We need a small air gripper that our dealers can sell to builders of pick-and-place units and small robots. It's the angular kind: two fingers that swing open into a Y and close a little past parallel, with the customer's own jaws screwed on. People will grip parts from outside and from inside, so it has to pull its weight both ways. From parallel, each finger must reach at least 15° out and 5° in. At 0.5 MPa I want 0.76 N m of closing torque on each finger after friction, and 0.2 kg carried with jaws reaching 60 mm from the pivots. The air is filtered, 0.15 to 0.7 MPa, with a proof pressure of 1.05 MPa. Machines run up to 180 cycles a minute, indoors and dry.

Space is tight: body within 50 × 30 mm, 85 mm long with the fingers, 65 mm across them when open, and no more than 220 g bare. It must fit brackets that customers already own, so M5 threads in pairs: one broad face, 31 mm apart and 28 mm from the rear; one narrow side, 16 mm apart and 22 mm from the rear; and the rear, on a diagonal of 35 by 17 mm around a 21 H9 locating recess, 1.5 mm deep. Air fittings are M5 and go on the other narrow side. Jaws take two M4 screws 10 mm apart. Our magnetic switches slide into a T-groove on each narrow side, 4 mm wide at the mouth, 6 mm inside and 8.5 mm deep.

Figure on 2,000 a year. It's a mid-priced working tool, so cost matters, but not ahead of lasting well. We're a machining shop: special tooling has to pay for itself at that number, and one person builds these at a bench with hand tools and a small press. Dealers should be able to change the seals themselves.

## Design

**What the torque and the rear recess leave open**

Two things fix most of this gripper: 0.76 N m on each finger after friction, and a 21 mm recess in the rear of a body at most 50 × 30 mm. If the piston goes in from the rear, the bore must be under 21 mm. I take 20 mm, for which seals are stock items.

With a 9.95 mm rod, the closing side has 314 − 78 = 236 mm² of area. At 0.5 MPa that gives 118 N closing and 157 N opening. If each finger is driven at a lever of 15.5 mm, closing torque is 118 / 2 × 15.5 = 915 N mm. That leaves 17 % for friction.

A 16 mm bore with an 8 mm rod gives only 75 N. With the same friction allowance it needs a lever of 915 × 2 / 75 = 24 mm, which puts the pivot pins through the side of a 50 mm body.

A spring return would save a port. But the margin of 155 N mm a finger is worth only 20 N at the piston, to be shared by the spring and all the friction, and inside gripping would be as weak as the spring. So the cylinder is driven by air both ways.

**Getting two fingers on to one rod**

A plain wedge between the fingers pushes only one way, so it fails on inside gripping. Links work both ways, but add two links and their pins. Each extra joint with 0.05 mm of play also adds 0.05 / 15.5 × 60 = 0.2 mm of slack at a long jaw. I use a cross pin in the rod, with an open fork on each finger.

The fork must reach about 3 mm past the pin. If the two arms met end to end on separate pins, the lever would shrink to 12.5 mm in the same width, and 118 / 2 × 12.5 = 738 N mm is too little even without friction. A body of the full 50 mm would bring the lever back to 15 mm, but two 4 mm pins, 6 mm apart, would still break out through the sides of a 9.95 mm rod. So the arms pass each other. Each is thinned to 3.8 mm and lies against its own cheek, with the rod's 3.9 mm tongue between them: 11.5 mm in a 12 mm slot. Turned half round, one finger serves both sides.

The pivots stand 31 mm apart, 42.5 mm from the rear. From pivot to narrow side is 7 mm: half a 4 mm pin, a 4 mm set screw and 1 mm to spare. Reaching 15° out and 5° in needs 15.5 × (tan 15° + tan 5°) = 5.5 mm of stroke. I give it 6 mm, from 1.5 mm behind the pivots to 4.5 mm ahead, so each finger turns from 5.5° in to 16.2° out.

At 0.7 MPa the pin pushes with 220 N, all of it on one fork if the other finger meets nothing, over about 2.5 mm of contact. The peak contact pressure is then near 1,260 MPa on steel. A finger in 6061-T6 would see about 900 MPa, some three times its yield, and would dent. So the fingers are 16MnCr5, milled from flat bar, carburised at pivot and fork, ground where they fit and blackened. The blade stays soft for its M4 threads. It is 7 mm thick to give those threads length; bending stress is only about 40 MPa.

**The cylinder is the body**

The body is 45 × 26 × 53 mm, in 6063-T6. Milling two T-grooves into every block is slow. At 2,000 a year, about 106 m of section, an extrusion die should pay, and the outside and both grooves come with it. Each body is then sawn, bored on the lathe, slotted, drilled, tapped and hard anodised. The bore leaves 3 mm to the broad faces and 2.2 mm at its air undercut, where proof pressure gives 1.05 × 10.8 / 2.2 = 5 MPa.

The 8.5 mm wall between bore and slot guides the rod directly, on lands of 1.7 and 3.0 mm either side of a U-cup seal. A bush would be replaceable, but it is one more piece to press and size in a short wall. The rod is turned from 303 stainless, and its round part is just long enough to fill both lands over the whole stroke.

The switches need a magnet on the piston. It is a bought ring, shut in by a brass cup pressed on to the piston's nose. The cup's 19.9 mm rim also carries the piston in the bore, so no separate wear ring is needed. The piston is 6061-T6, with lands at 19.7 mm that never touch. If one finger takes all the thrust at 0.7 MPa, the rim carries about 105 N and the outer rod land about 160 N, or 160 / (9.95 × 3.0) = 5 MPa.

A 2 mm polyurethane bumper at each end stops the stroke, with metal 1 mm away. I estimate that an unthrottled stroke squeezes one by 0.7 mm; that needs a test.

The two M5 ports sit on the left side, staggered either side of the switch groove. Each continues as a 2 mm drilling into its own end of the bore, clear of the piston seal's travel. The rear one opens into an undercut, so the seal never touches a drilled edge on its way in. The hoses, speed controllers and check valves belong to the host machine, and the gripper has no cables of its own.

A turned cover with an O-ring closes the rear, held by a 21 × 1 circlip that sits below the locating recess. Proof pressure pushes on it with 330 N, about 12 MPa on the groove's shoulder. The recess is bored to 21.05 mm, so that the hard coat brings it to the middle of H9.

**Building it and opening it again**

The rod seal goes in first. The rod, with its pin already pressed in, enters from the slot, stud first. The piston is built up on the bench with seal, magnet, cup and bumpers, then screwed on from the rear with a 10 mm socket while a slotted key holds the tongue. Cover and circlip follow. The fingers slide in from the ends of the slot, fork over pin, and each pivot pin is locked by two M3 set screws. For new seals, any air still shut in the cylinder is let out first, or it can shoot the cover out; then the order runs backwards; the thread locker is a medium grade that hand tools undo, and the pressed cup stays on.

**Against the brief**

- Finger angles: met at nominal sizes, 16.2° out and 5.5° in. The closed end has only 0.14 mm of pin travel in hand for play and length tolerances, which must be added up before release; both angles are also checked on every unit.
- Closing torque: 0.92 N m before friction. The 0.76 N m is to be tested.
- Gripping both ways: met, 1.2 N m opening before friction.
- 0.2 kg at 60 mm: to be tested with the torque. 760 / 60 = 12.7 N a jaw; at a friction coefficient of 0.2, two jaws hold 5.1 N against a weight of 2 N. That suits gentle moves, up to (5.1 − 2) / 0.2 = 15.5 m/s² upward with nothing in reserve. Fast ones want shorter or shaped jaws, so the instructions must state this limit.
- 0.15 MPa: to be tested. Closing thrust is 35 N, less seal friction, and the check valves asked for below must open at this pressure too.
- 0.7 MPa and proof pressure: met by calculation, with 5 MPa in the wall and 12 MPa at the circlip groove against a yield of about 170 MPa; leakage to be tested.
- 180 cycles a minute: two 6 mm strokes at 60 mm/s take 0.2 s of the 0.33 s available. Air flow and wear are to be tested.
- Size: met. The body is 45 × 26 mm (limit 50 × 30), the length 76 mm (85), and the open fingers span 56 mm (65).
- Mass: met, with a limit of 220 g. I aimed at 185 g, and the sizes add up to about 195 g (body 102, fingers 28 each, piston group 27, the rest 10).
- Mounting, jaw, fitting and switch interfaces: met as drawn. The M5 pairs are 31 mm apart in front, 16 mm on the right side and 35 × 17 mm on the rear, the M4 threads 10 mm; the ports are M5, and the grooves measure 4, 6 and 8.5 mm. The front threads stop at 8 mm, because their drilled ends come within 0.8 mm of the switch grooves. Whether the switches sense the magnet through the 4 mm wall is to be tested.
- Tooling: one die. That it pays isn't shown until its price is set against the milling it saves.
- Bench assembly and seal changes: met, with a small press for the drive pin and the cup, and hand tools for the rest. The slotted key isn't a stock tool, so dealers must be supplied with one.
- Cost: not costed; pieces, die and bench time must be priced before release.

I see three weak spots. The slot is open and the rod has no wiper, which suits the dry indoor machines asked for but not grit, so the instructions must rule grit out. Rod and pivots run greased without bushes, so a worn rod hole means a new body. For a tool meant to last, that stays open: if the wear test shows a short life, the wall must take a replaceable bush. The third can't stay: nothing holds the grip if the air fails, and a part let go in mid-swing can hit someone. The air lines are the host's, so the cure goes there, and the instructions for each gripper, still to be written, must require it: a pilot-operated check valve with a hand release in each line, close behind the speed controller and piloted from the other line, to trap the air whichever way it grips; how long that holds a part is to be tested. Trapped air leaks away in time, so the instructions must also require a guard wherever a dropped part could reach someone.

design.py (build123d, millimetres) builds the pieces and their assembly, and ends with product, the parts list, where each made piece names the folder of its shop programs. Its other words: bodies: what moves as one, the first standing still; joins: how the copies of a body hold; joints: a tree, each at 0 in the pose drawn; flexible: thin and springy; stops: copies that meet at the end of a range; loops: pins that close a linkage; order: each copy with the way it comes from, and how far; show: about six seconds of the product at work; along: threaded on before the wire is fixed; part_of: the larger machine; yearly: how many are made in a year; spec: the ratings, loads, sizes and flows of such a product; drives: what moves each axis; tools: tool points with their payload; tolerances: datums, sizes and fits that matter, by piece.

FILE: design.py
"""20 angular air gripper: one double-acting piston swings two L-shaped fingers."""

from math import atan, cos, degrees, pi, radians, sin, tan

from build123d import *


# Threads, ISO metric coarse: (diameter, pitch)
M3, M4, M5 = (3, 0.5), (4, 0.7), (5, 0.8)
TAP_ROOM = 1.5  # pitches of drilled hole under a blind thread
MOUTH = 0.2  # a countersink's rim stands this far outside its hole
EDGE = 0.3  # chamfer on turned edges

# Body
WIDTH, THICK, LENGTH = 45, 26, 53
CORNER_R = 0.5
END_CHAMFER = 0.4
SLOT_W, SLOT_DEPTH, SLOT_CHAMFER = 12, 17.5, 0.6
SLOT_FLOOR = LENGTH - SLOT_DEPTH
SENSOR_MOUTH, SENSOR_LIP, SENSOR_W, SENSOR_DEPTH, SENSOR_R = 4, 3, 6, 8.5, 0.4  # T-groove for the series' optional switches
PIVOT_X, PIVOT_Z = 15.5, 42.5
PIN_D = 4  # hardened dowels, ground to m6
PIVOT_PIN_L = 25  # both ends lie just under the broad faces
PIN_HOLE = PIN_D + 0.03  # slip fit in the cheeks
SET_SCREW_Y = (SLOT_W + THICK) / 4
SET_SCREW_L, SET_SCREW_POINT, SET_SCREW_KEY, SET_SCREW_SOCKET = 4, 0.35, 1.5, 1.5  # ISO 4026
SET_SCREW_SINK = 3.6
SET_SCREW_DEPTH = WIDTH / 2 - PIVOT_X

# Mounting faces, two M5 threads in each
FACE_HOLE_X, FACE_HOLE_Z = PIVOT_X, 28
SIDE_HOLE_Y, SIDE_HOLE_Z = 8, 22
MOUNT_DEPTH = 8
REAR_HOLE_X, REAR_HOLE_Y = 17.5, 8.5  # on a diagonal
REAR_SINK = 7
REAR_DEPTH = 10

# Air ports in the left side, for M5 x 0.8 push-in fittings: (y, z)
OPEN_PORT, CLOSE_PORT = (-7.5, 10), (7.5, 27.5)
PORT_DEPTH = 5.5
PASSAGE_D, PASSAGE_DEPTH = 2, 17.5
PASSAGE_SHIFT = 1  # each passage leaves its port's floor this far toward the rear

# Cylinder
BORE, BORE_END = 20, 27
RECESS_D, RECESS_DEPTH = 21, 1.5  # 21 H9 locating recess for the host's spigot
RECESS_CUT_D = RECESS_D + 0.05  # bored over as far as the circlip, so that the hard coat brings it to the middle of H9
RECESS_BAND = [RECESS_D + limit - RECESS_CUT_D for limit in (0, 0.052)]  # H9, as coated
CLIP_GROOVE_D, CLIP_GROOVE_W = 22, 1.1  # groove for a DIN 472 circlip, 21 x 1
SEAT_Z, SEAT_ANGLE = 3.6, 30  # the cone that stops the cover and leads the seals in
SEAT_L = (RECESS_D - BORE) / 2 / tan(radians(SEAT_ANGLE))
RELIEF_D, RELIEF_L = 21.6, 4  # the opening passage ends in this undercut, so that the piston seal goes in clear of its edge
RELIEF_Z = OPEN_PORT[1] - PASSAGE_SHIFT - RELIEF_L / 2
RELIEF_RAMP = (RELIEF_D - BORE) / 2 / tan(radians(SEAT_ANGLE))
ROD_HOLE = 10  # hard anodised and greased, it guides the rod on a land each side of the seal
ROD_GROOVE_D, ROD_GROOVE_W, ROD_GROOVE_Z = 14, 3.2, BORE_END + 2  # for a 10 x 14 U-cup

# Finger, about its pivot: the blade along +z, the arm along -x
FINGER_W = SLOT_W - 0.1  # running fit between the cheeks
BLADE_T, BLADE_L = 7, 33.5
ARM_L, ARM_TOP = 18.5, 6
ARM_BOTTOM, HEEL_R = -3.8, 1.2
ARM_T, STEP_X = 3.8, -8  # the arm is thinned from here on, to pass the rod's tongue
STEP_R = 0.8
CROOK_R = 3.5
FINGER_EDGE_R, TIP_R = 1, 1.2
PIVOT_BORE = PIN_D + 0.05  # ground to a running fit on the dowel
FORK_W, FORK_X = PIN_D + 0.05, -15  # the fork's width and the centre of its round end
FINGER_OUTLINE = [  # each corner (x, z) with its radius
    ((BLADE_T / 2, ARM_BOTTOM), HEEL_R), ((BLADE_T / 2, BLADE_L), TIP_R), ((-BLADE_T / 2, BLADE_L), TIP_R),
    ((-BLADE_T / 2, ARM_TOP), CROOK_R), ((-ARM_L, ARM_TOP), TIP_R), ((-ARM_L, ARM_BOTTOM), TIP_R)]
JAW_HOLE_EDGE, JAW_HOLE_PITCH = 4, 10  # M4 threads for the user's jaws
JAW_HOLES_Z = [BLADE_L - JAW_HOLE_EDGE, BLADE_L - JAW_HOLE_EDGE - JAW_HOLE_PITCH]

# Piston rod, from its shoulder; it is fully round in both lands of its hole over the whole stroke
ROD_D = ROD_HOLE - 0.05  # running fit, half of which the hard coat takes
ROD_PIN_Z = 21
TONGUE_T, TONGUE_CHAMFER = 3.9, 1
ROD_TOP = ROD_PIN_Z + 5.5
TONGUE_ROOT = ROD_PIN_Z - 5.8
LEAD_L, LEAD_R = 1, 0.4  # lead-in for the rod seal
PILOT_HOLE, PILOT_L = 6, 1.7  # the pilot centres the piston, the thread only draws it on
PILOT_D = PILOT_HOLE - 0.04  # slip fit
STUD_L, STUD_CHAMFER = 11.2, 0.6
STUD_PLAIN = PILOT_L + TAP_ROOM * M5[1]
PILOT_DEPTH = STUD_PLAIN + M5[1]  # the piston's thread stops a pitch short of the stud's run-out, so that the shoulder seats
DRIVE_PIN_L, DRIVE_PIN_HOLE = 10, PIN_D - 0.03  # press fit; the cheeks also keep the pin in

# Bumpers, one on each end of the piston; an unthrottled stroke squeezes one by about 0.7
BUMPER_OD, BUMPER_ID, BUMPER_T = 16, 9.5, 2
BUMPER_VENTS, BUMPER_VENT_W, BUMPER_VENT_DEPTH = 3, 1.5, 0.4  # grooves in each face let the air under it

# Magnet, and its holder: a brass cup whose rim is the piston's bearing in the bore
MAGNET_OD, MAGNET_ID, MAGNET_H = 18, 12, 3
MAGNET_PLAY, MAGNET_END_PLAY = 0.2, 0.1  # the holder seats on the spigot, not on the magnet
HOLDER_D = BORE - 0.1  # running fit
HOLDER_HOLE, HOLDER_FLANGE = 10, 1.4
HOLDER_CUP_D, HOLDER_CUP_DEPTH = MAGNET_OD + MAGNET_PLAY, 2.9  # the rim stops short of the piston's land
HOLDER_H = HOLDER_CUP_DEPTH + HOLDER_FLANGE

# Piston, from its rear end
PISTON_D = BORE - 0.3  # its lands never touch the bore
BOSS_D, BOSS_H, BOSS_AF = 11.4, 3, 10  # hexagon for a 10 mm socket; its corners keep the rear bumper on
NECK_D = 9.8  # the rear bumper is stretched on to it
LAND, LAND_EDGE = 1, 0.2
PISTON_GROOVE_D, PISTON_GROOVE_W = 14, 2.5  # for a 20 x 14 piston seal
PISTON_BACK_Z = BOSS_H + BUMPER_T
PISTON_GROOVE_Z = PISTON_BACK_Z + LAND
MAGNET_SEAT_Z = PISTON_GROOVE_Z + PISTON_GROOVE_W + LAND
SPIGOT_D = MAGNET_ID - MAGNET_PLAY
HOLDER_SEAT_Z = MAGNET_SEAT_Z + MAGNET_H + MAGNET_END_PLAY
NOSE_D, NOSE_H = HOLDER_HOLE + 0.03, HOLDER_FLANGE + BUMPER_T / 2  # the holder is pressed on it, the front bumper stretched over it
NOSE_BAND = [0, 0.018]  # as anodised; in the holder's H7 hole it is always tight
NOSE_POINT = [NOSE_D / 2, 0, HOLDER_SEAT_Z + NOSE_H / 2]
PISTON_H = HOLDER_SEAT_Z + NOSE_H
PISTON_THREAD = STUD_L + TAP_ROOM * M5[1]  # blind, so that no air passes along it

# Circlip, DIN 472 21 x 1, as it sits in its groove
CLIP_T, CLIP_BACK, CLIP_NECK = 1, 2.4, 1.4
CLIP_EYE_D, CLIP_EYE_R, CLIP_LUG_D = 2, 8.6, 3.6
CLIP_EYE_ANGLE, CLIP_END_ANGLE = 27, 22  # degrees from the middle of the gap
CLIP_BLEND_R, CLIP_TURN = 1.5, 152

# Rear cover, from its outer face
COVER_Z = RECESS_DEPTH + CLIP_T
COVER_PLAY, COVER_END_PLAY = 0.1, 0.2  # on the diameters, and to the seat, so that the circlip always springs in
COVER_FLANGE_D, COVER_FLANGE_H = RECESS_D - COVER_PLAY, SEAT_Z - COVER_Z - COVER_END_PLAY
COVER_D, COVER_H = BORE - COVER_PLAY, 5.5
COVER_POCKET_D, COVER_POCKET_DEPTH = 12, BOSS_H + 1  # clears the piston's boss; the bumper lands on the rim round it
ORING_ID, ORING_CORD = 17.5, 1.5
COVER_GROOVE_D, COVER_GROOVE_W, COVER_GROOVE_Z = 17.6, 2, 2.4  # 20 % squeeze

# Bought seals, at their free sizes
CUP_H, CUP_HEEL, CUP_LIP, CUP_FLARE = 2.8, 1.1, 0.6, 0.25
PISTON_SEAL_ID, PISTON_SEAL_OD = 13.6, 20.6  # squeezed by 14 % between groove and bore
PISTON_SEAL_W, PISTON_SEAL_WAIST = 2.2, 1.4

# Motion: the fingers stand 8 degrees out; the stroke of 6 takes them from 5.5 in to 16.2 out, a little past the rated 5 and 15
POSE = 8
PIN_Z = PIVOT_Z + PIVOT_X * tan(radians(POSE))
ROD_Z = PIN_Z - ROD_PIN_Z
PISTON_Z = ROD_Z - PISTON_H
HOLDER_Z = PISTON_Z + HOLDER_SEAT_Z - HOLDER_CUP_DEPTH
REAR_BUMPER_Z, FRONT_BUMPER_Z = PISTON_Z + BOSS_H, HOLDER_Z + HOLDER_H
TO_OPEN = BORE_END - FRONT_BUMPER_Z - BUMPER_T
TO_CLOSED = COVER_Z + COVER_H - REAR_BUMPER_Z
FINGER_RANGE = [degrees(atan((PIN_Z + travel - PIVOT_Z) / PIVOT_X)) - POSE for travel in (TO_CLOSED, TO_OPEN)]

# Outward along each finger's fork: the way that its drive pin slides, and the way the finger is put in
FORK_WAY = {side: [side * cos(radians(POSE)), 0, -sin(radians(POSE))] for side in (1, -1)}
GRIP_Z = sum(JAW_HOLES_Z) / 2  # the tool point lies on the gripping face, between the jaw threads
GRIP_POINT = [PIVOT_X + GRIP_Z * sin(radians(POSE)) - BLADE_T / 2 * cos(radians(POSE)), 0,
              PIVOT_Z + GRIP_Z * cos(radians(POSE)) + BLADE_T / 2 * sin(radians(POSE))]

# Ratings: pressures in MPa, forces in N
RATED_P, MAX_P, PROOF_P = 0.5, 0.7, 1.05
OPEN_AREA = pi / 4 * BORE**2
CLOSE_AREA = OPEN_AREA - pi / 4 * ROD_D**2
GRIP_TORQUE = 760  # N mm on each finger, closing at the rated pressure, after friction

# The mouths of the holes, and the faces that they enter
PIVOTS = [(x, PIVOT_Z) for x in (PIVOT_X, -PIVOT_X)]
FACE_HOLES = [(x, -THICK / 2, FACE_HOLE_Z) for x in (FACE_HOLE_X, -FACE_HOLE_X)]
SIDE_HOLES = [(WIDTH / 2, y, SIDE_HOLE_Z) for y in (-SIDE_HOLE_Y, SIDE_HOLE_Y)]
REAR_HOLES = [(side * REAR_HOLE_X, -side * REAR_HOLE_Y, 0) for side in (1, -1)]
PORTS = [(-WIDTH / 2, y, z) for y, z in (OPEN_PORT, CLOSE_PORT)]
PASSAGES = [(x, y, z - PASSAGE_SHIFT) for x, y, z in PORTS]
ON_END = (Align.CENTER, Align.CENTER, Align.MIN)
FRONT = Plane.XZ.offset(THICK / 2)
BACK = Plane((0, THICK / 2, 0), x_dir=(1, 0, 0), z_dir=(0, 1, 0))
RIGHT = Plane.YZ.offset(WIDTH / 2)
LEFT = Plane((-WIDTH / 2, 0, 0), x_dir=(0, 1, 0), z_dir=(-1, 0, 0))
REAR = Plane((0, 0, 0), x_dir=(1, 0, 0), z_dir=(0, 0, -1))


def tap_drill(thread):
    return thread[0] - thread[1]


def drilled_depth(thread, depth):
    return depth + TAP_ROOM * thread[1]


def on(face, points):
    """Places on a face, at points given in the piece's coordinates, with z out of the face."""
    return [Location(Plane(point, face.x_dir, face.z_dir)) for point in points]


def half_section(points):
    """A closed outline of (radius, z) points, to revolve about z."""
    with BuildSketch(Plane.XZ, mode=Mode.PRIVATE) as section:
        with BuildLine():
            Polyline(points, close=True)
        make_face()
    return section.sketch


def tapped_hole(thread, depth, sink=None):
    """The room of a blind, flat-bottomed tapped hole under z = 0, with its countersink."""
    r, core, floor = thread[0] / 2, tap_drill(thread) / 2, drilled_depth(thread, depth)
    rim = sink / 2 if sink else r + MOUTH
    with BuildPart(mode=Mode.PRIVATE) as hole:
        revolve(half_section([(0, 0), (rim, 0), (r, r - rim), (r, -depth), (core, -depth), (core, -floor), (0, -floor)]), Axis.Z)
    return hole.part


def tapped(thread, face, mouths, depth):
    """The inside threads that enter a face at these points."""
    return [{"male": False, "d": thread[0], "pitch": thread[1], "from": list(mouth), "to": list(Vector(mouth) - face.z_dir * depth)} for mouth in mouths]


def body_profile():
    """The extruded section, with a sensor groove in each narrow side."""
    with BuildSketch(mode=Mode.PRIVATE) as profile:
        RectangleRounded(WIDTH, THICK, CORNER_R)
        with PolarLocations(WIDTH / 2 - SENSOR_DEPTH, 2):
            Rectangle(SENSOR_DEPTH, SENSOR_MOUTH, align=(Align.MIN, Align.CENTER), mode=Mode.SUBTRACT)
            Rectangle(SENSOR_DEPTH - SENSOR_LIP, SENSOR_W, align=(Align.MIN, Align.CENTER), mode=Mode.SUBTRACT)
        fillet([v for v in profile.vertices() if abs(v.Y) <= SENSOR_W], SENSOR_R)
    return profile.sketch


def set_screw_holes(side):
    return [(side * WIDTH / 2, y, PIVOT_Z) for y in (-SET_SCREW_Y, SET_SCREW_Y)]


def make_body():
    with BuildPart() as body:
        # Extruded block, the rims of both ends chamfered
        with BuildSketch():
            RectangleRounded(WIDTH, THICK, CORNER_R)
        extrude(amount=LENGTH)
        chamfer(body.edges().filter_by(Plane.XY), END_CHAMFER)
        extrude(body_profile(), amount=LENGTH, mode=Mode.INTERSECT)

        # Finger slot
        with BuildSketch(Plane.YZ):
            half = SLOT_W / 2
            with BuildLine():
                side = Polyline((0, SLOT_FLOOR), (half, SLOT_FLOOR), (half, LENGTH - SLOT_CHAMFER), (half + SLOT_CHAMFER, LENGTH), (0, LENGTH))
                mirror(side, Plane.YZ)
            make_face()
        extrude(amount=WIDTH, both=True, mode=Mode.SUBTRACT)

        # Recess, circlip groove, cover seat, port relief, bore, rod hole and rod seal groove
        recess, clip, relief, rod, cup = RECESS_D / 2, CLIP_GROOVE_D / 2, RELIEF_D / 2, ROD_HOLE / 2, ROD_GROOVE_D / 2
        clip_top, relief_top, cup_top = RECESS_DEPTH + CLIP_GROOVE_W, RELIEF_Z + RELIEF_L, ROD_GROOVE_Z + ROD_GROOVE_W
        revolve(half_section([
            (0, 0), (RECESS_CUT_D / 2 + EDGE, 0), (RECESS_CUT_D / 2, EDGE),
            (RECESS_CUT_D / 2, RECESS_DEPTH), (clip, RECESS_DEPTH), (clip, clip_top), (recess, clip_top),
            (recess, SEAT_Z), (BORE / 2, SEAT_Z + SEAT_L),
            (BORE / 2, RELIEF_Z), (relief, RELIEF_Z + RELIEF_RAMP), (relief, relief_top - RELIEF_RAMP), (BORE / 2, relief_top),
            (BORE / 2, BORE_END), (rod + EDGE, BORE_END), (rod, BORE_END + EDGE),
            (rod, ROD_GROOVE_Z), (cup, ROD_GROOVE_Z), (cup, cup_top), (rod, cup_top),
            (rod, SLOT_FLOOR - EDGE), (rod + EDGE, SLOT_FLOOR), (0, SLOT_FLOOR)]), Axis.Z, mode=Mode.SUBTRACT)

        # Pivot holes through both cheeks, and two set screw holes into each cheek
        for face, y in ((FRONT, -THICK / 2), (BACK, THICK / 2)):
            with Locations(on(face, [(x, y, z) for x, z in PIVOTS])):
                CounterSinkHole(PIN_HOLE / 2, PIN_HOLE / 2 + EDGE, THICK / 2, 90)
        with Locations(on(RIGHT, set_screw_holes(1)) + on(LEFT, set_screw_holes(-1))):
            CounterSinkHole(M3[0] / 2, SET_SCREW_SINK / 2, SET_SCREW_DEPTH, 90)

        # Mounting threads in the front, the right side and the rear
        with Locations(on(FRONT, FACE_HOLES) + on(RIGHT, SIDE_HOLES)):
            add(tapped_hole(M5, MOUNT_DEPTH), mode=Mode.SUBTRACT)
        with Locations(on(REAR, REAR_HOLES)):
            add(tapped_hole(M5, REAR_DEPTH, REAR_SINK), mode=Mode.SUBTRACT)

        # Ports, each drilled on into its end of the bore
        with Locations(on(LEFT, PORTS)):
            add(tapped_hole(M5, PORT_DEPTH), mode=Mode.SUBTRACT)
        with Locations(on(LEFT, PASSAGES)):
            Hole(PASSAGE_D / 2, PASSAGE_DEPTH)
    return body.part


def make_finger():
    with BuildPart() as finger:
        # L-shaped lever with rounded edges
        with BuildSketch(Plane.XZ) as lever:
            Polygon([corner for corner, _ in FINGER_OUTLINE], align=None)
            for corner, radius in FINGER_OUTLINE:
                fillet(lever.vertices().sort_by_distance(corner)[0], radius)
        extrude(amount=FINGER_W / 2, both=True)
        fillet(finger.edges().filter_by(Plane.XZ), FINGER_EDGE_R)

        # The arm keeps only the third that lies against one cheek
        with BuildSketch():
            with Locations((STEP_X, FINGER_W / 2 - ARM_T)):
                RectangleRounded(ARM_L, FINGER_W, STEP_R, align=(Align.MAX, Align.MAX))
        extrude(amount=BLADE_L, both=True, mode=Mode.SUBTRACT)

        # Fork for the drive pin, with a lead-in
        with BuildSketch(Plane.XZ):
            with Locations(((FORK_X - ARM_L) / 2, 0)):
                SlotCenterToCenter(ARM_L + FORK_X, FORK_W)
            with Locations((-ARM_L, 0)):
                RegularPolygon(FORK_W / 2 + EDGE, 4)
        extrude(amount=FINGER_W, both=True, mode=Mode.SUBTRACT)

        # Pivot bore and jaw threads, countersunk at both ends
        for face, side in ((FRONT, -1), (BACK, 1)):
            with Locations(on(face, [(0, side * FINGER_W / 2, 0)])):
                CounterSinkHole(PIVOT_BORE / 2, PIVOT_BORE / 2 + EDGE, FINGER_W / 2, 90)
        for face, side in ((LEFT, -1), (RIGHT, 1)):
            with Locations(on(face, [(side * BLADE_T / 2, 0, z) for z in JAW_HOLES_Z])):
                CounterSinkHole(M4[0] / 2, M4[0] / 2 + MOUTH, BLADE_T / 2, 90)
    return finger.part


def make_piston_rod():
    r, pilot, stud = ROD_D / 2, PILOT_D / 2, M5[0] / 2
    with BuildPart() as rod:
        revolve(half_section([
            (0, -STUD_L), (stud - STUD_CHAMFER, -STUD_L), (stud, STUD_CHAMFER - STUD_L),
            (stud, stud - pilot - PILOT_L), (pilot, -PILOT_L), (pilot, 0),
            (r - LEAD_R, 0), (r, LEAD_L), (r, ROD_TOP - TONGUE_CHAMFER), (r - TONGUE_CHAMFER, ROD_TOP), (0, ROD_TOP)]), Axis.Z)

        # Two flats leave the tongue
        with Locations([(0, side * (TONGUE_T + ROD_D) / 2, TONGUE_ROOT) for side in (1, -1)]):
            Box(2 * ROD_D, ROD_D, ROD_TOP, align=ON_END, mode=Mode.SUBTRACT)

        # Seat of the drive pin, with a lead-in on the side it is pressed from
        with Locations(on(FRONT, [(0, -TONGUE_T / 2, ROD_PIN_Z)])):
            CounterSinkHole(DRIVE_PIN_HOLE / 2, DRIVE_PIN_HOLE / 2 + EDGE, ROD_D, 90)
    return rod.part


def make_piston():
    r, root = PISTON_D / 2, PISTON_GROOVE_D / 2
    boss, neck, spigot, nose = BOSS_D / 2, NECK_D / 2, SPIGOT_D / 2, NOSE_D / 2
    groove_top = PISTON_GROOVE_Z + PISTON_GROOVE_W
    with BuildPart() as piston:
        # Boss, bumper neck, the seal groove between its lands, magnet spigot and nose
        revolve(half_section([
            (0, 0), (boss - EDGE, 0), (boss, EDGE), (boss, BOSS_H), (neck, BOSS_H), (neck, PISTON_BACK_Z),
            (r - LAND_EDGE, PISTON_BACK_Z), (r, PISTON_BACK_Z + LAND_EDGE),
            (r, PISTON_GROOVE_Z), (root, PISTON_GROOVE_Z), (root, groove_top), (r, groove_top),
            (r, MAGNET_SEAT_Z - LAND_EDGE), (r - LAND_EDGE, MAGNET_SEAT_Z), (spigot, MAGNET_SEAT_Z),
            (spigot, HOLDER_SEAT_Z), (nose, HOLDER_SEAT_Z), (nose, PISTON_H - EDGE), (nose - EDGE, PISTON_H), (0, PISTON_H)]), Axis.Z)

        # Blind thread behind the seat of the rod's pilot
        with Locations((0, 0, PISTON_H)):
            add(tapped_hole(M5, PISTON_THREAD), mode=Mode.SUBTRACT)
            CounterSinkHole(PILOT_HOLE / 2, PILOT_HOLE / 2 + EDGE, PILOT_DEPTH, 90)

        # Hexagon
        with BuildSketch():
            Circle(r)
            RegularPolygon(BOSS_AF / 2, 6, major_radius=False, mode=Mode.SUBTRACT)
        extrude(amount=BOSS_H, mode=Mode.SUBTRACT)
    return piston.part


def make_magnet_holder():
    """The cup's mouth on z = 0."""
    r, cup, hole = HOLDER_D / 2, HOLDER_CUP_D / 2, HOLDER_HOLE / 2
    with BuildPart() as holder:
        revolve(half_section([
            (cup + LAND_EDGE, 0), (r - EDGE, 0), (r, EDGE), (r, HOLDER_H - EDGE), (r - EDGE, HOLDER_H), (hole, HOLDER_H),
            (hole, HOLDER_CUP_DEPTH + EDGE), (hole + EDGE, HOLDER_CUP_DEPTH), (cup, HOLDER_CUP_DEPTH), (cup, LAND_EDGE)]), Axis.Z)
    return holder.part


def make_rear_cover():
    flange, r, root, pocket = COVER_FLANGE_D / 2, COVER_D / 2, COVER_GROOVE_D / 2, COVER_POCKET_D / 2
    groove_top, floor = COVER_GROOVE_Z + COVER_GROOVE_W, COVER_H - COVER_POCKET_DEPTH
    with BuildPart() as cover:
        revolve(half_section([
            (0, 0), (flange - EDGE, 0), (flange, EDGE), (flange, COVER_FLANGE_H), (r, COVER_FLANGE_H + SEAT_L),
            (r, COVER_GROOVE_Z), (root, COVER_GROOVE_Z), (root, groove_top), (r, groove_top),
            (r, COVER_H - EDGE), (r - EDGE, COVER_H), (pocket + EDGE, COVER_H), (pocket, COVER_H - EDGE),
            (pocket, floor), (0, floor)]), Axis.Z)
    return cover.part


def make_ring_magnet():
    with BuildPart() as magnet:
        with BuildSketch():
            Circle(MAGNET_OD / 2)
            Circle(MAGNET_ID / 2, mode=Mode.SUBTRACT)
        extrude(amount=MAGNET_H)
        chamfer(magnet.edges().filter_by(GeomType.CIRCLE), EDGE)
    return magnet.part


def make_bumper():
    """Both faces are alike, so that it fits either way round."""
    with BuildPart() as bumper:
        with BuildSketch():
            Circle(BUMPER_OD / 2)
            Circle(BUMPER_ID / 2, mode=Mode.SUBTRACT)
        extrude(amount=BUMPER_T)
        for z, turn in ((0, 0), (BUMPER_T, 180 / BUMPER_VENTS)):
            with BuildSketch(Plane.XY.offset(z)):
                with PolarLocations(BUMPER_OD / 2, BUMPER_VENTS, turn):
                    Rectangle(BUMPER_ID, BUMPER_VENT_W)
            extrude(amount=BUMPER_VENT_DEPTH, both=True, mode=Mode.SUBTRACT)
    return bumper.part


def make_rod_seal():
    """U-cup: the heel on z = 0, both lips toward the pressure at -z."""
    inner, outer = ROD_HOLE / 2, ROD_GROOVE_D / 2
    middle = (inner + outer) / 2
    with BuildPart() as seal:
        revolve(half_section([
            (inner, 0), (outer, 0), (outer, -CUP_HEEL), (outer + CUP_FLARE, CUP_FLARE - CUP_H), (outer + CUP_FLARE - CUP_LIP, -CUP_H),
            (middle + CUP_FLARE, -CUP_HEEL), (middle - CUP_FLARE, -CUP_HEEL),
            (inner - CUP_FLARE + CUP_LIP, -CUP_H), (inner - CUP_FLARE, CUP_FLARE - CUP_H), (inner, -CUP_HEEL)]), Axis.Z)
    return seal.part


def make_piston_seal():
    """Double-acting seal: two beads on a waist, about its middle plane."""
    inner, outer = PISTON_SEAL_ID / 2, PISTON_SEAL_OD / 2
    with BuildPart() as seal:
        with BuildSketch(Plane.XZ):
            with Locations(((inner + outer) / 2, 0)):
                SlotOverall(outer - inner, PISTON_SEAL_W)
                with GridLocations(0, 2 * PISTON_SEAL_WAIST, 1, 2):
                    Circle(PISTON_SEAL_WAIST / 2, mode=Mode.SUBTRACT)
        revolve(axis=Axis.Z)
    return seal.part


def make_cover_o_ring():
    with BuildPart() as ring:
        Torus((ORING_ID + ORING_CORD) / 2, ORING_CORD / 2)
    return ring.part


def make_circlip():
    """The gap looks along +x."""
    r = CLIP_GROOVE_D / 2
    with BuildPart() as clip:
        with BuildSketch() as ring:
            Circle(r)
            with Locations(((CLIP_BACK - CLIP_NECK) / 2, 0)):
                Circle(r - (CLIP_BACK + CLIP_NECK) / 2, mode=Mode.SUBTRACT)
            gap = 2 * r * tan(radians(CLIP_END_ANGLE))
            Polygon((0, 0), (2 * r, -gap), (2 * r, gap), align=None, mode=Mode.SUBTRACT)
            with PolarLocations(CLIP_EYE_R, 2, -CLIP_EYE_ANGLE, 4 * CLIP_EYE_ANGLE):
                Circle(CLIP_LUG_D / 2)
                Circle(CLIP_EYE_D / 2, mode=Mode.SUBTRACT)
            behind_lugs = [v for v in ring.face().outer_wire().vertices() if 0 < v.X < CLIP_EYE_R * cos(radians(CLIP_EYE_ANGLE))]
            fillet(behind_lugs, CLIP_BLEND_R)
        extrude(amount=CLIP_T)
    return clip.part


def dowel(length):
    with BuildPart() as pin:
        Cylinder(PIN_D / 2, length, align=ON_END)
        chamfer(pin.edges().filter_by(GeomType.CIRCLE), EDGE)
    return pin.part


def make_pivot_pin():
    return dowel(PIVOT_PIN_L)


def make_drive_pin():
    return dowel(DRIVE_PIN_L)


def make_set_screw():
    """Flat point and hexagon socket, the top face on z = 0."""
    with BuildPart() as screw:
        Cylinder(M3[0] / 2, SET_SCREW_L, align=(Align.CENTER, Align.CENTER, Align.MAX))
        chamfer(screw.edges().sort_by(Axis.Z)[0], SET_SCREW_POINT)
        with BuildSketch():
            RegularPolygon(SET_SCREW_KEY / 2, 6, major_radius=False)
        extrude(amount=-SET_SCREW_SOCKET, mode=Mode.SUBTRACT)
    return screw.part


if __name__ == "__main__":
    finger, pivot_pin, set_screw, bumper = make_finger(), make_pivot_pin(), make_set_screw(), make_bumper()
    screw_x = PIVOT_X + PIN_D / 2 + SET_SCREW_L
    assembly = Compound(children=[
        Location((0, 0, 0)) * make_body(),  # Body-1
        Location((PIVOT_X, 0, PIVOT_Z), (0, POSE, 0)) * finger,  # Finger-1
        Location((-PIVOT_X, 0, PIVOT_Z), (0, -POSE, 180)) * finger,  # Finger-2
        *[Location((x, PIVOT_PIN_L / 2, z), (90, 0, 0)) * pivot_pin for x, z in PIVOTS],  # Pivot pin
        *[Location((side * screw_x, y, z), (0, side * 90, 0)) * set_screw for side in (1, -1) for _, y, z in set_screw_holes(side)],  # Set screw
        Location((0, 0, ROD_Z)) * make_piston_rod(),  # Piston rod-1
        Location((0, DRIVE_PIN_L / 2, PIN_Z), (90, 0, 0)) * make_drive_pin(),  # Drive pin-1
        Location((0, 0, HOLDER_Z)) * make_magnet_holder(),  # Magnet holder-1
        Location((0, 0, PISTON_Z + MAGNET_SEAT_Z)) * make_ring_magnet(),  # Ring magnet-1
        Location((0, 0, PISTON_Z)) * make_piston(),  # Piston-1
        Location((0, 0, PISTON_Z + PISTON_GROOVE_Z + PISTON_GROOVE_W / 2)) * make_piston_seal(),  # Piston seal-1
        *[Location((0, 0, z)) * bumper for z in (REAR_BUMPER_Z, FRONT_BUMPER_Z)],  # Bumper
        Location((0, 0, ROD_GROOVE_Z + ROD_GROOVE_W)) * make_rod_seal(),  # Rod seal-1
        Location((0, 0, COVER_Z)) * make_rear_cover(),  # Rear cover-1
        Location((0, 0, COVER_Z + COVER_GROOVE_Z + COVER_GROOVE_W / 2)) * make_cover_o_ring(),  # Cover O-ring-1
        Location((0, 0, RECESS_DEPTH), (0, 0, CLIP_TURN)) * make_circlip(),  # Circlip-1
    ])

product = {
    "name": "20 angular air gripper",
    "yearly": 2000,
    "part_of": "pick-and-place unit",
    "pieces": {
        "Body": {"folder": "body", "material": "aluminium 6063-T6", "finish": "bright anodised aluminium",
                 "threads": [*tapped(M3, RIGHT, set_screw_holes(1), SET_SCREW_DEPTH), *tapped(M3, LEFT, set_screw_holes(-1), SET_SCREW_DEPTH),
                             *tapped(M5, FRONT, FACE_HOLES, MOUNT_DEPTH), *tapped(M5, RIGHT, SIDE_HOLES, MOUNT_DEPTH),
                             *tapped(M5, REAR, REAR_HOLES, REAR_DEPTH), *tapped(M5, LEFT, PORTS, PORT_DEPTH)]},
        "Finger": {"folder": "finger", "material": "case-hardening steel 16MnCr5", "finish": "blackened steel",
                   "threads": tapped(M4, RIGHT, [(BLADE_T / 2, 0, z) for z in JAW_HOLES_Z], BLADE_T)},
        "Piston rod": {"folder": "piston_rod", "material": "stainless steel 303", "finish": "stainless steel",
                       "threads": [{"male": True, "d": M5[0], "pitch": M5[1], "from": [0, 0, -STUD_L], "to": [0, 0, -STUD_PLAIN]}]},
        "Piston": {"folder": "piston", "material": "aluminium 6061-T6", "finish": "anodised aluminium",
                   "threads": tapped(M5, Plane.XY, [(0, 0, PISTON_H - PILOT_DEPTH)], PISTON_THREAD - PILOT_DEPTH)},
        "Magnet holder": {"folder": "magnet_holder", "material": "brass C360", "finish": "brass"},
        "Rear cover": {"folder": "rear_cover", "material": "aluminium 6061-T6", "finish": "anodised aluminium"},
        "Ring magnet": {"bought": f"ring magnet {MAGNET_OD} x {MAGNET_ID} x {MAGNET_H}, bonded NdFeB, axially magnetised", "material": "bonded neodymium", "finish": "dark grey paint", "grams": 2.5},
        "Bumper": {"bought": f"air cylinder bumper {BUMPER_OD} x {BUMPER_ID} x {BUMPER_T}, polyurethane rubber, 90 Shore A", "material": "TPU", "finish": "#d9b44a rubber", "grams": 0.3},
        "Piston seal": {"bought": "double-acting pneumatic piston seal 20 x 14 x 2.2, NBR", "material": "rubber NBR", "finish": "black rubber", "grams": 0.4},
        "Rod seal": {"bought": "pneumatic U-cup rod seal 10 x 14 x 2.8, NBR", "material": "rubber NBR", "finish": "black rubber", "grams": 0.2},
        "Cover O-ring": {"bought": f"ORING {ORING_ID}x{ORING_CORD}", "material": "rubber NBR", "finish": "black rubber"},
        "Circlip": {"bought": "DIN 472 internal circlip 21 x 1, nickel plated", "material": "spring steel", "finish": "nickel", "grams": 1, "flexible": True},
        "Pivot pin": {"bought": f"hardened and ground dowel pin {PIN_D} m6 x {PIVOT_PIN_L}", "material": "bearing steel 100Cr6", "finish": "steel", "grams": 2.5},
        "Drive pin": {"bought": f"ISO 8734 hardened and ground dowel pin {PIN_D} m6 x {DRIVE_PIN_L}", "material": "bearing steel 100Cr6", "finish": "steel", "grams": 1},
        "Set screw": {"bought": f"ISO4026 M3x{SET_SCREW_L}", "finish": "blackened steel"},
    },
    "tolerances": {
        "Body": {"features": [{"at": [0, 0, RECESS_DEPTH / 2], "d": RECESS_CUT_D, "size": RECESS_BAND}]},
        "Piston": {"datums": [[MAGNET_OD / 2, 0, MAGNET_SEAT_Z], NOSE_POINT], "features": [{"at": NOSE_POINT, "size": NOSE_BAND}]},
        "Magnet holder": {"features": [{"at": [HOLDER_HOLE / 2, 0, HOLDER_H - HOLDER_FLANGE / 2], "size": "H7"}]},
    },
    "bodies": {
        "frame": ["Body-1"],
        "piston": ["Piston rod-1", "Drive pin-1", "Magnet holder-1", "Ring magnet-1", "Piston-1", "Piston seal-1", "Bumper-1", "Bumper-2"],
        "right finger": ["Finger-1"],
        "left finger": ["Finger-2"],
    },
    "joins": [
        ["Drive pin-1", "Piston rod-1", "press"],
        ["Magnet holder-1", "Piston-1", "press"],
        *[[f"Bumper-{n}", "Piston-1", "press"] for n in (1, 2)],
        ["Circlip-1", "Body-1", "snap"],
        # These five are screwed; the glue is medium-strength thread locker, which a driver undoes
        ["Piston-1", "Piston rod-1", "glue"],
        *[[f"Set screw-{n}", "Body-1", "glue"] for n in (1, 2, 3, 4)],
    ],
    "joints": [
        {"name": "stroke", "type": "slide", "on": "frame", "moves": "piston", "at": [0, 0, ROD_Z], "axis": [0, 0, 1], "range": [TO_CLOSED, TO_OPEN]},
        {"name": "right pivot", "type": "hinge", "on": "frame", "moves": "right finger", "at": [PIVOT_X, 0, PIVOT_Z], "axis": [0, 1, 0], "range": FINGER_RANGE},
        {"name": "left pivot", "type": "hinge", "on": "frame", "moves": "left finger", "at": [-PIVOT_X, 0, PIVOT_Z], "axis": [0, -1, 0], "range": FINGER_RANGE},
    ],
    "loops": [{"between": [name, "piston"], "type": "slot", "at": [0, side * (FINGER_W - ARM_T) / 2, PIN_Z], "axis": [0, 1, 0], "along": FORK_WAY[side]}
              for name, side in (("right finger", 1), ("left finger", -1))],
    "stops": [
        {"joint": "stroke", "at": TO_OPEN, "between": ["Bumper-2", "Body-1"]},
        {"joint": "stroke", "at": TO_CLOSED, "between": ["Bumper-1", "Rear cover-1"]},
    ],
    # Supply: air at 0.15 to 0.7 MPa from the host's 5/2 valve, through the two M5 ports; the bare gripper has no electric part.
    # Meter-out speed controllers in the ports, which belong to the host's piping, set the speed.
    "drives": [{"joint": "stroke", "by": ["Body-1", "Piston-1"], "rated": round(RATED_P * CLOSE_AREA), "peak": round(MAX_P * CLOSE_AREA), "speed": 60, "brake": False}],
    "tools": [{"on": "Finger-1", "at": GRIP_POINT, "payload_kg": 0.2}],
    # Bore, rod hole, seals, pivots and forks get lithium grease. The piston is built on the bench into one unit with nothing loose,
    # and a socket screws it on, with 2.5 N m, while a slotted key holds the rod's tongue; the fingers go in after that.
    "order": [
        {"put": ["Body-1"]},
        {"put": ["Rod seal-1"], "from": [0, 0, -1], "travel": 40},
        {"group": "rod", "steps": [{"put": ["Piston rod-1"]}, {"put": ["Drive pin-1"], "from": [0, -1, 0], "travel": 12}]},
        {"put": ["@rod"], "from": [0, 0, 1], "travel": 45},
        {"group": "piston", "steps": [
            {"put": ["Piston-1"]},
            {"put": ["Piston seal-1"], "from": [0, 0, -1], "travel": 12},
            {"put": ["Ring magnet-1"], "from": [0, 0, 1], "travel": 8},
            {"put": ["Magnet holder-1"], "from": [0, 0, 1], "travel": 8},
            {"put": ["Bumper-2"], "from": [0, 0, 1], "travel": 4},
            {"put": ["Bumper-1"], "from": [0, 0, -1], "travel": 8}]},
        {"put": ["@piston"], "from": [0, 0, -1], "travel": 30},
        {"group": "cover", "steps": [{"put": ["Rear cover-1"]}, {"put": ["Cover O-ring-1"], "from": [0, 0, 1], "travel": 6}]},
        {"put": ["@cover"], "from": [0, 0, -1], "travel": 14},
        {"put": ["Circlip-1"], "from": [0, 0, -1], "travel": 8},
        {"put": ["Finger-1"], "from": FORK_WAY[1], "travel": 30},
        {"put": ["Finger-2"], "from": FORK_WAY[-1], "travel": 30},
        {"put": ["Pivot pin-1", "Pivot pin-2"], "from": [0, -1, 0], "travel": 30},
        {"put": ["Set screw-1", "Set screw-2"], "from": [1, 0, 0], "travel": 10},
        {"put": ["Set screw-3", "Set screw-4"], "from": [-1, 0, 0], "travel": 10},
    ],
    "show": [
        {"move": {"stroke": TO_OPEN}, "seconds": 1},
        {"move": {"stroke": TO_CLOSED}, "seconds": 1.4},
        {"move": {"stroke": TO_OPEN}, "seconds": 1.2},
        {"move": {"stroke": TO_CLOSED}, "seconds": 1.4},
        {"move": {"stroke": 0}, "seconds": 1},
    ],
    "spec": {
        "grams": 185,
        "size": [47, THICK, 76],
        "mates": [["Body-1", "M5"], ["Finger-1", "M4"], ["Finger-2", "M4"]],
        "work": [{"drive": "stroke", "by": "fluid", "out": pivot, "travel": 20, "newtons": GRIP_TORQUE, "rated": round(RATED_P * CLOSE_AREA)}
                 for pivot in ("right pivot", "left pivot")],
        "loads": [
            {"in": "Body-1", "bar": 10 * PROOF_P},
            {"on": "Finger-1", "newtons": round(MAX_P * CLOSE_AREA / 2 * PIVOT_X / GRIP_Z), "way": FORK_WAY[1], "at": GRIP_POINT},
            {"on": "Finger-2", "newtons": round(MAX_P * OPEN_AREA / 2 * PIVOT_X / GRIP_Z), "way": [-v for v in FORK_WAY[-1]], "at": [-GRIP_POINT[0], *GRIP_POINT[1:]]},
        ],
        "flows": [{"of": "air", "bar": 10 * MAX_P, "in": [x + 1, y, z], "out": [2 - BORE / 2, 0, z], "bore": 1.5} for x, y, z in PASSAGES],
    },
}
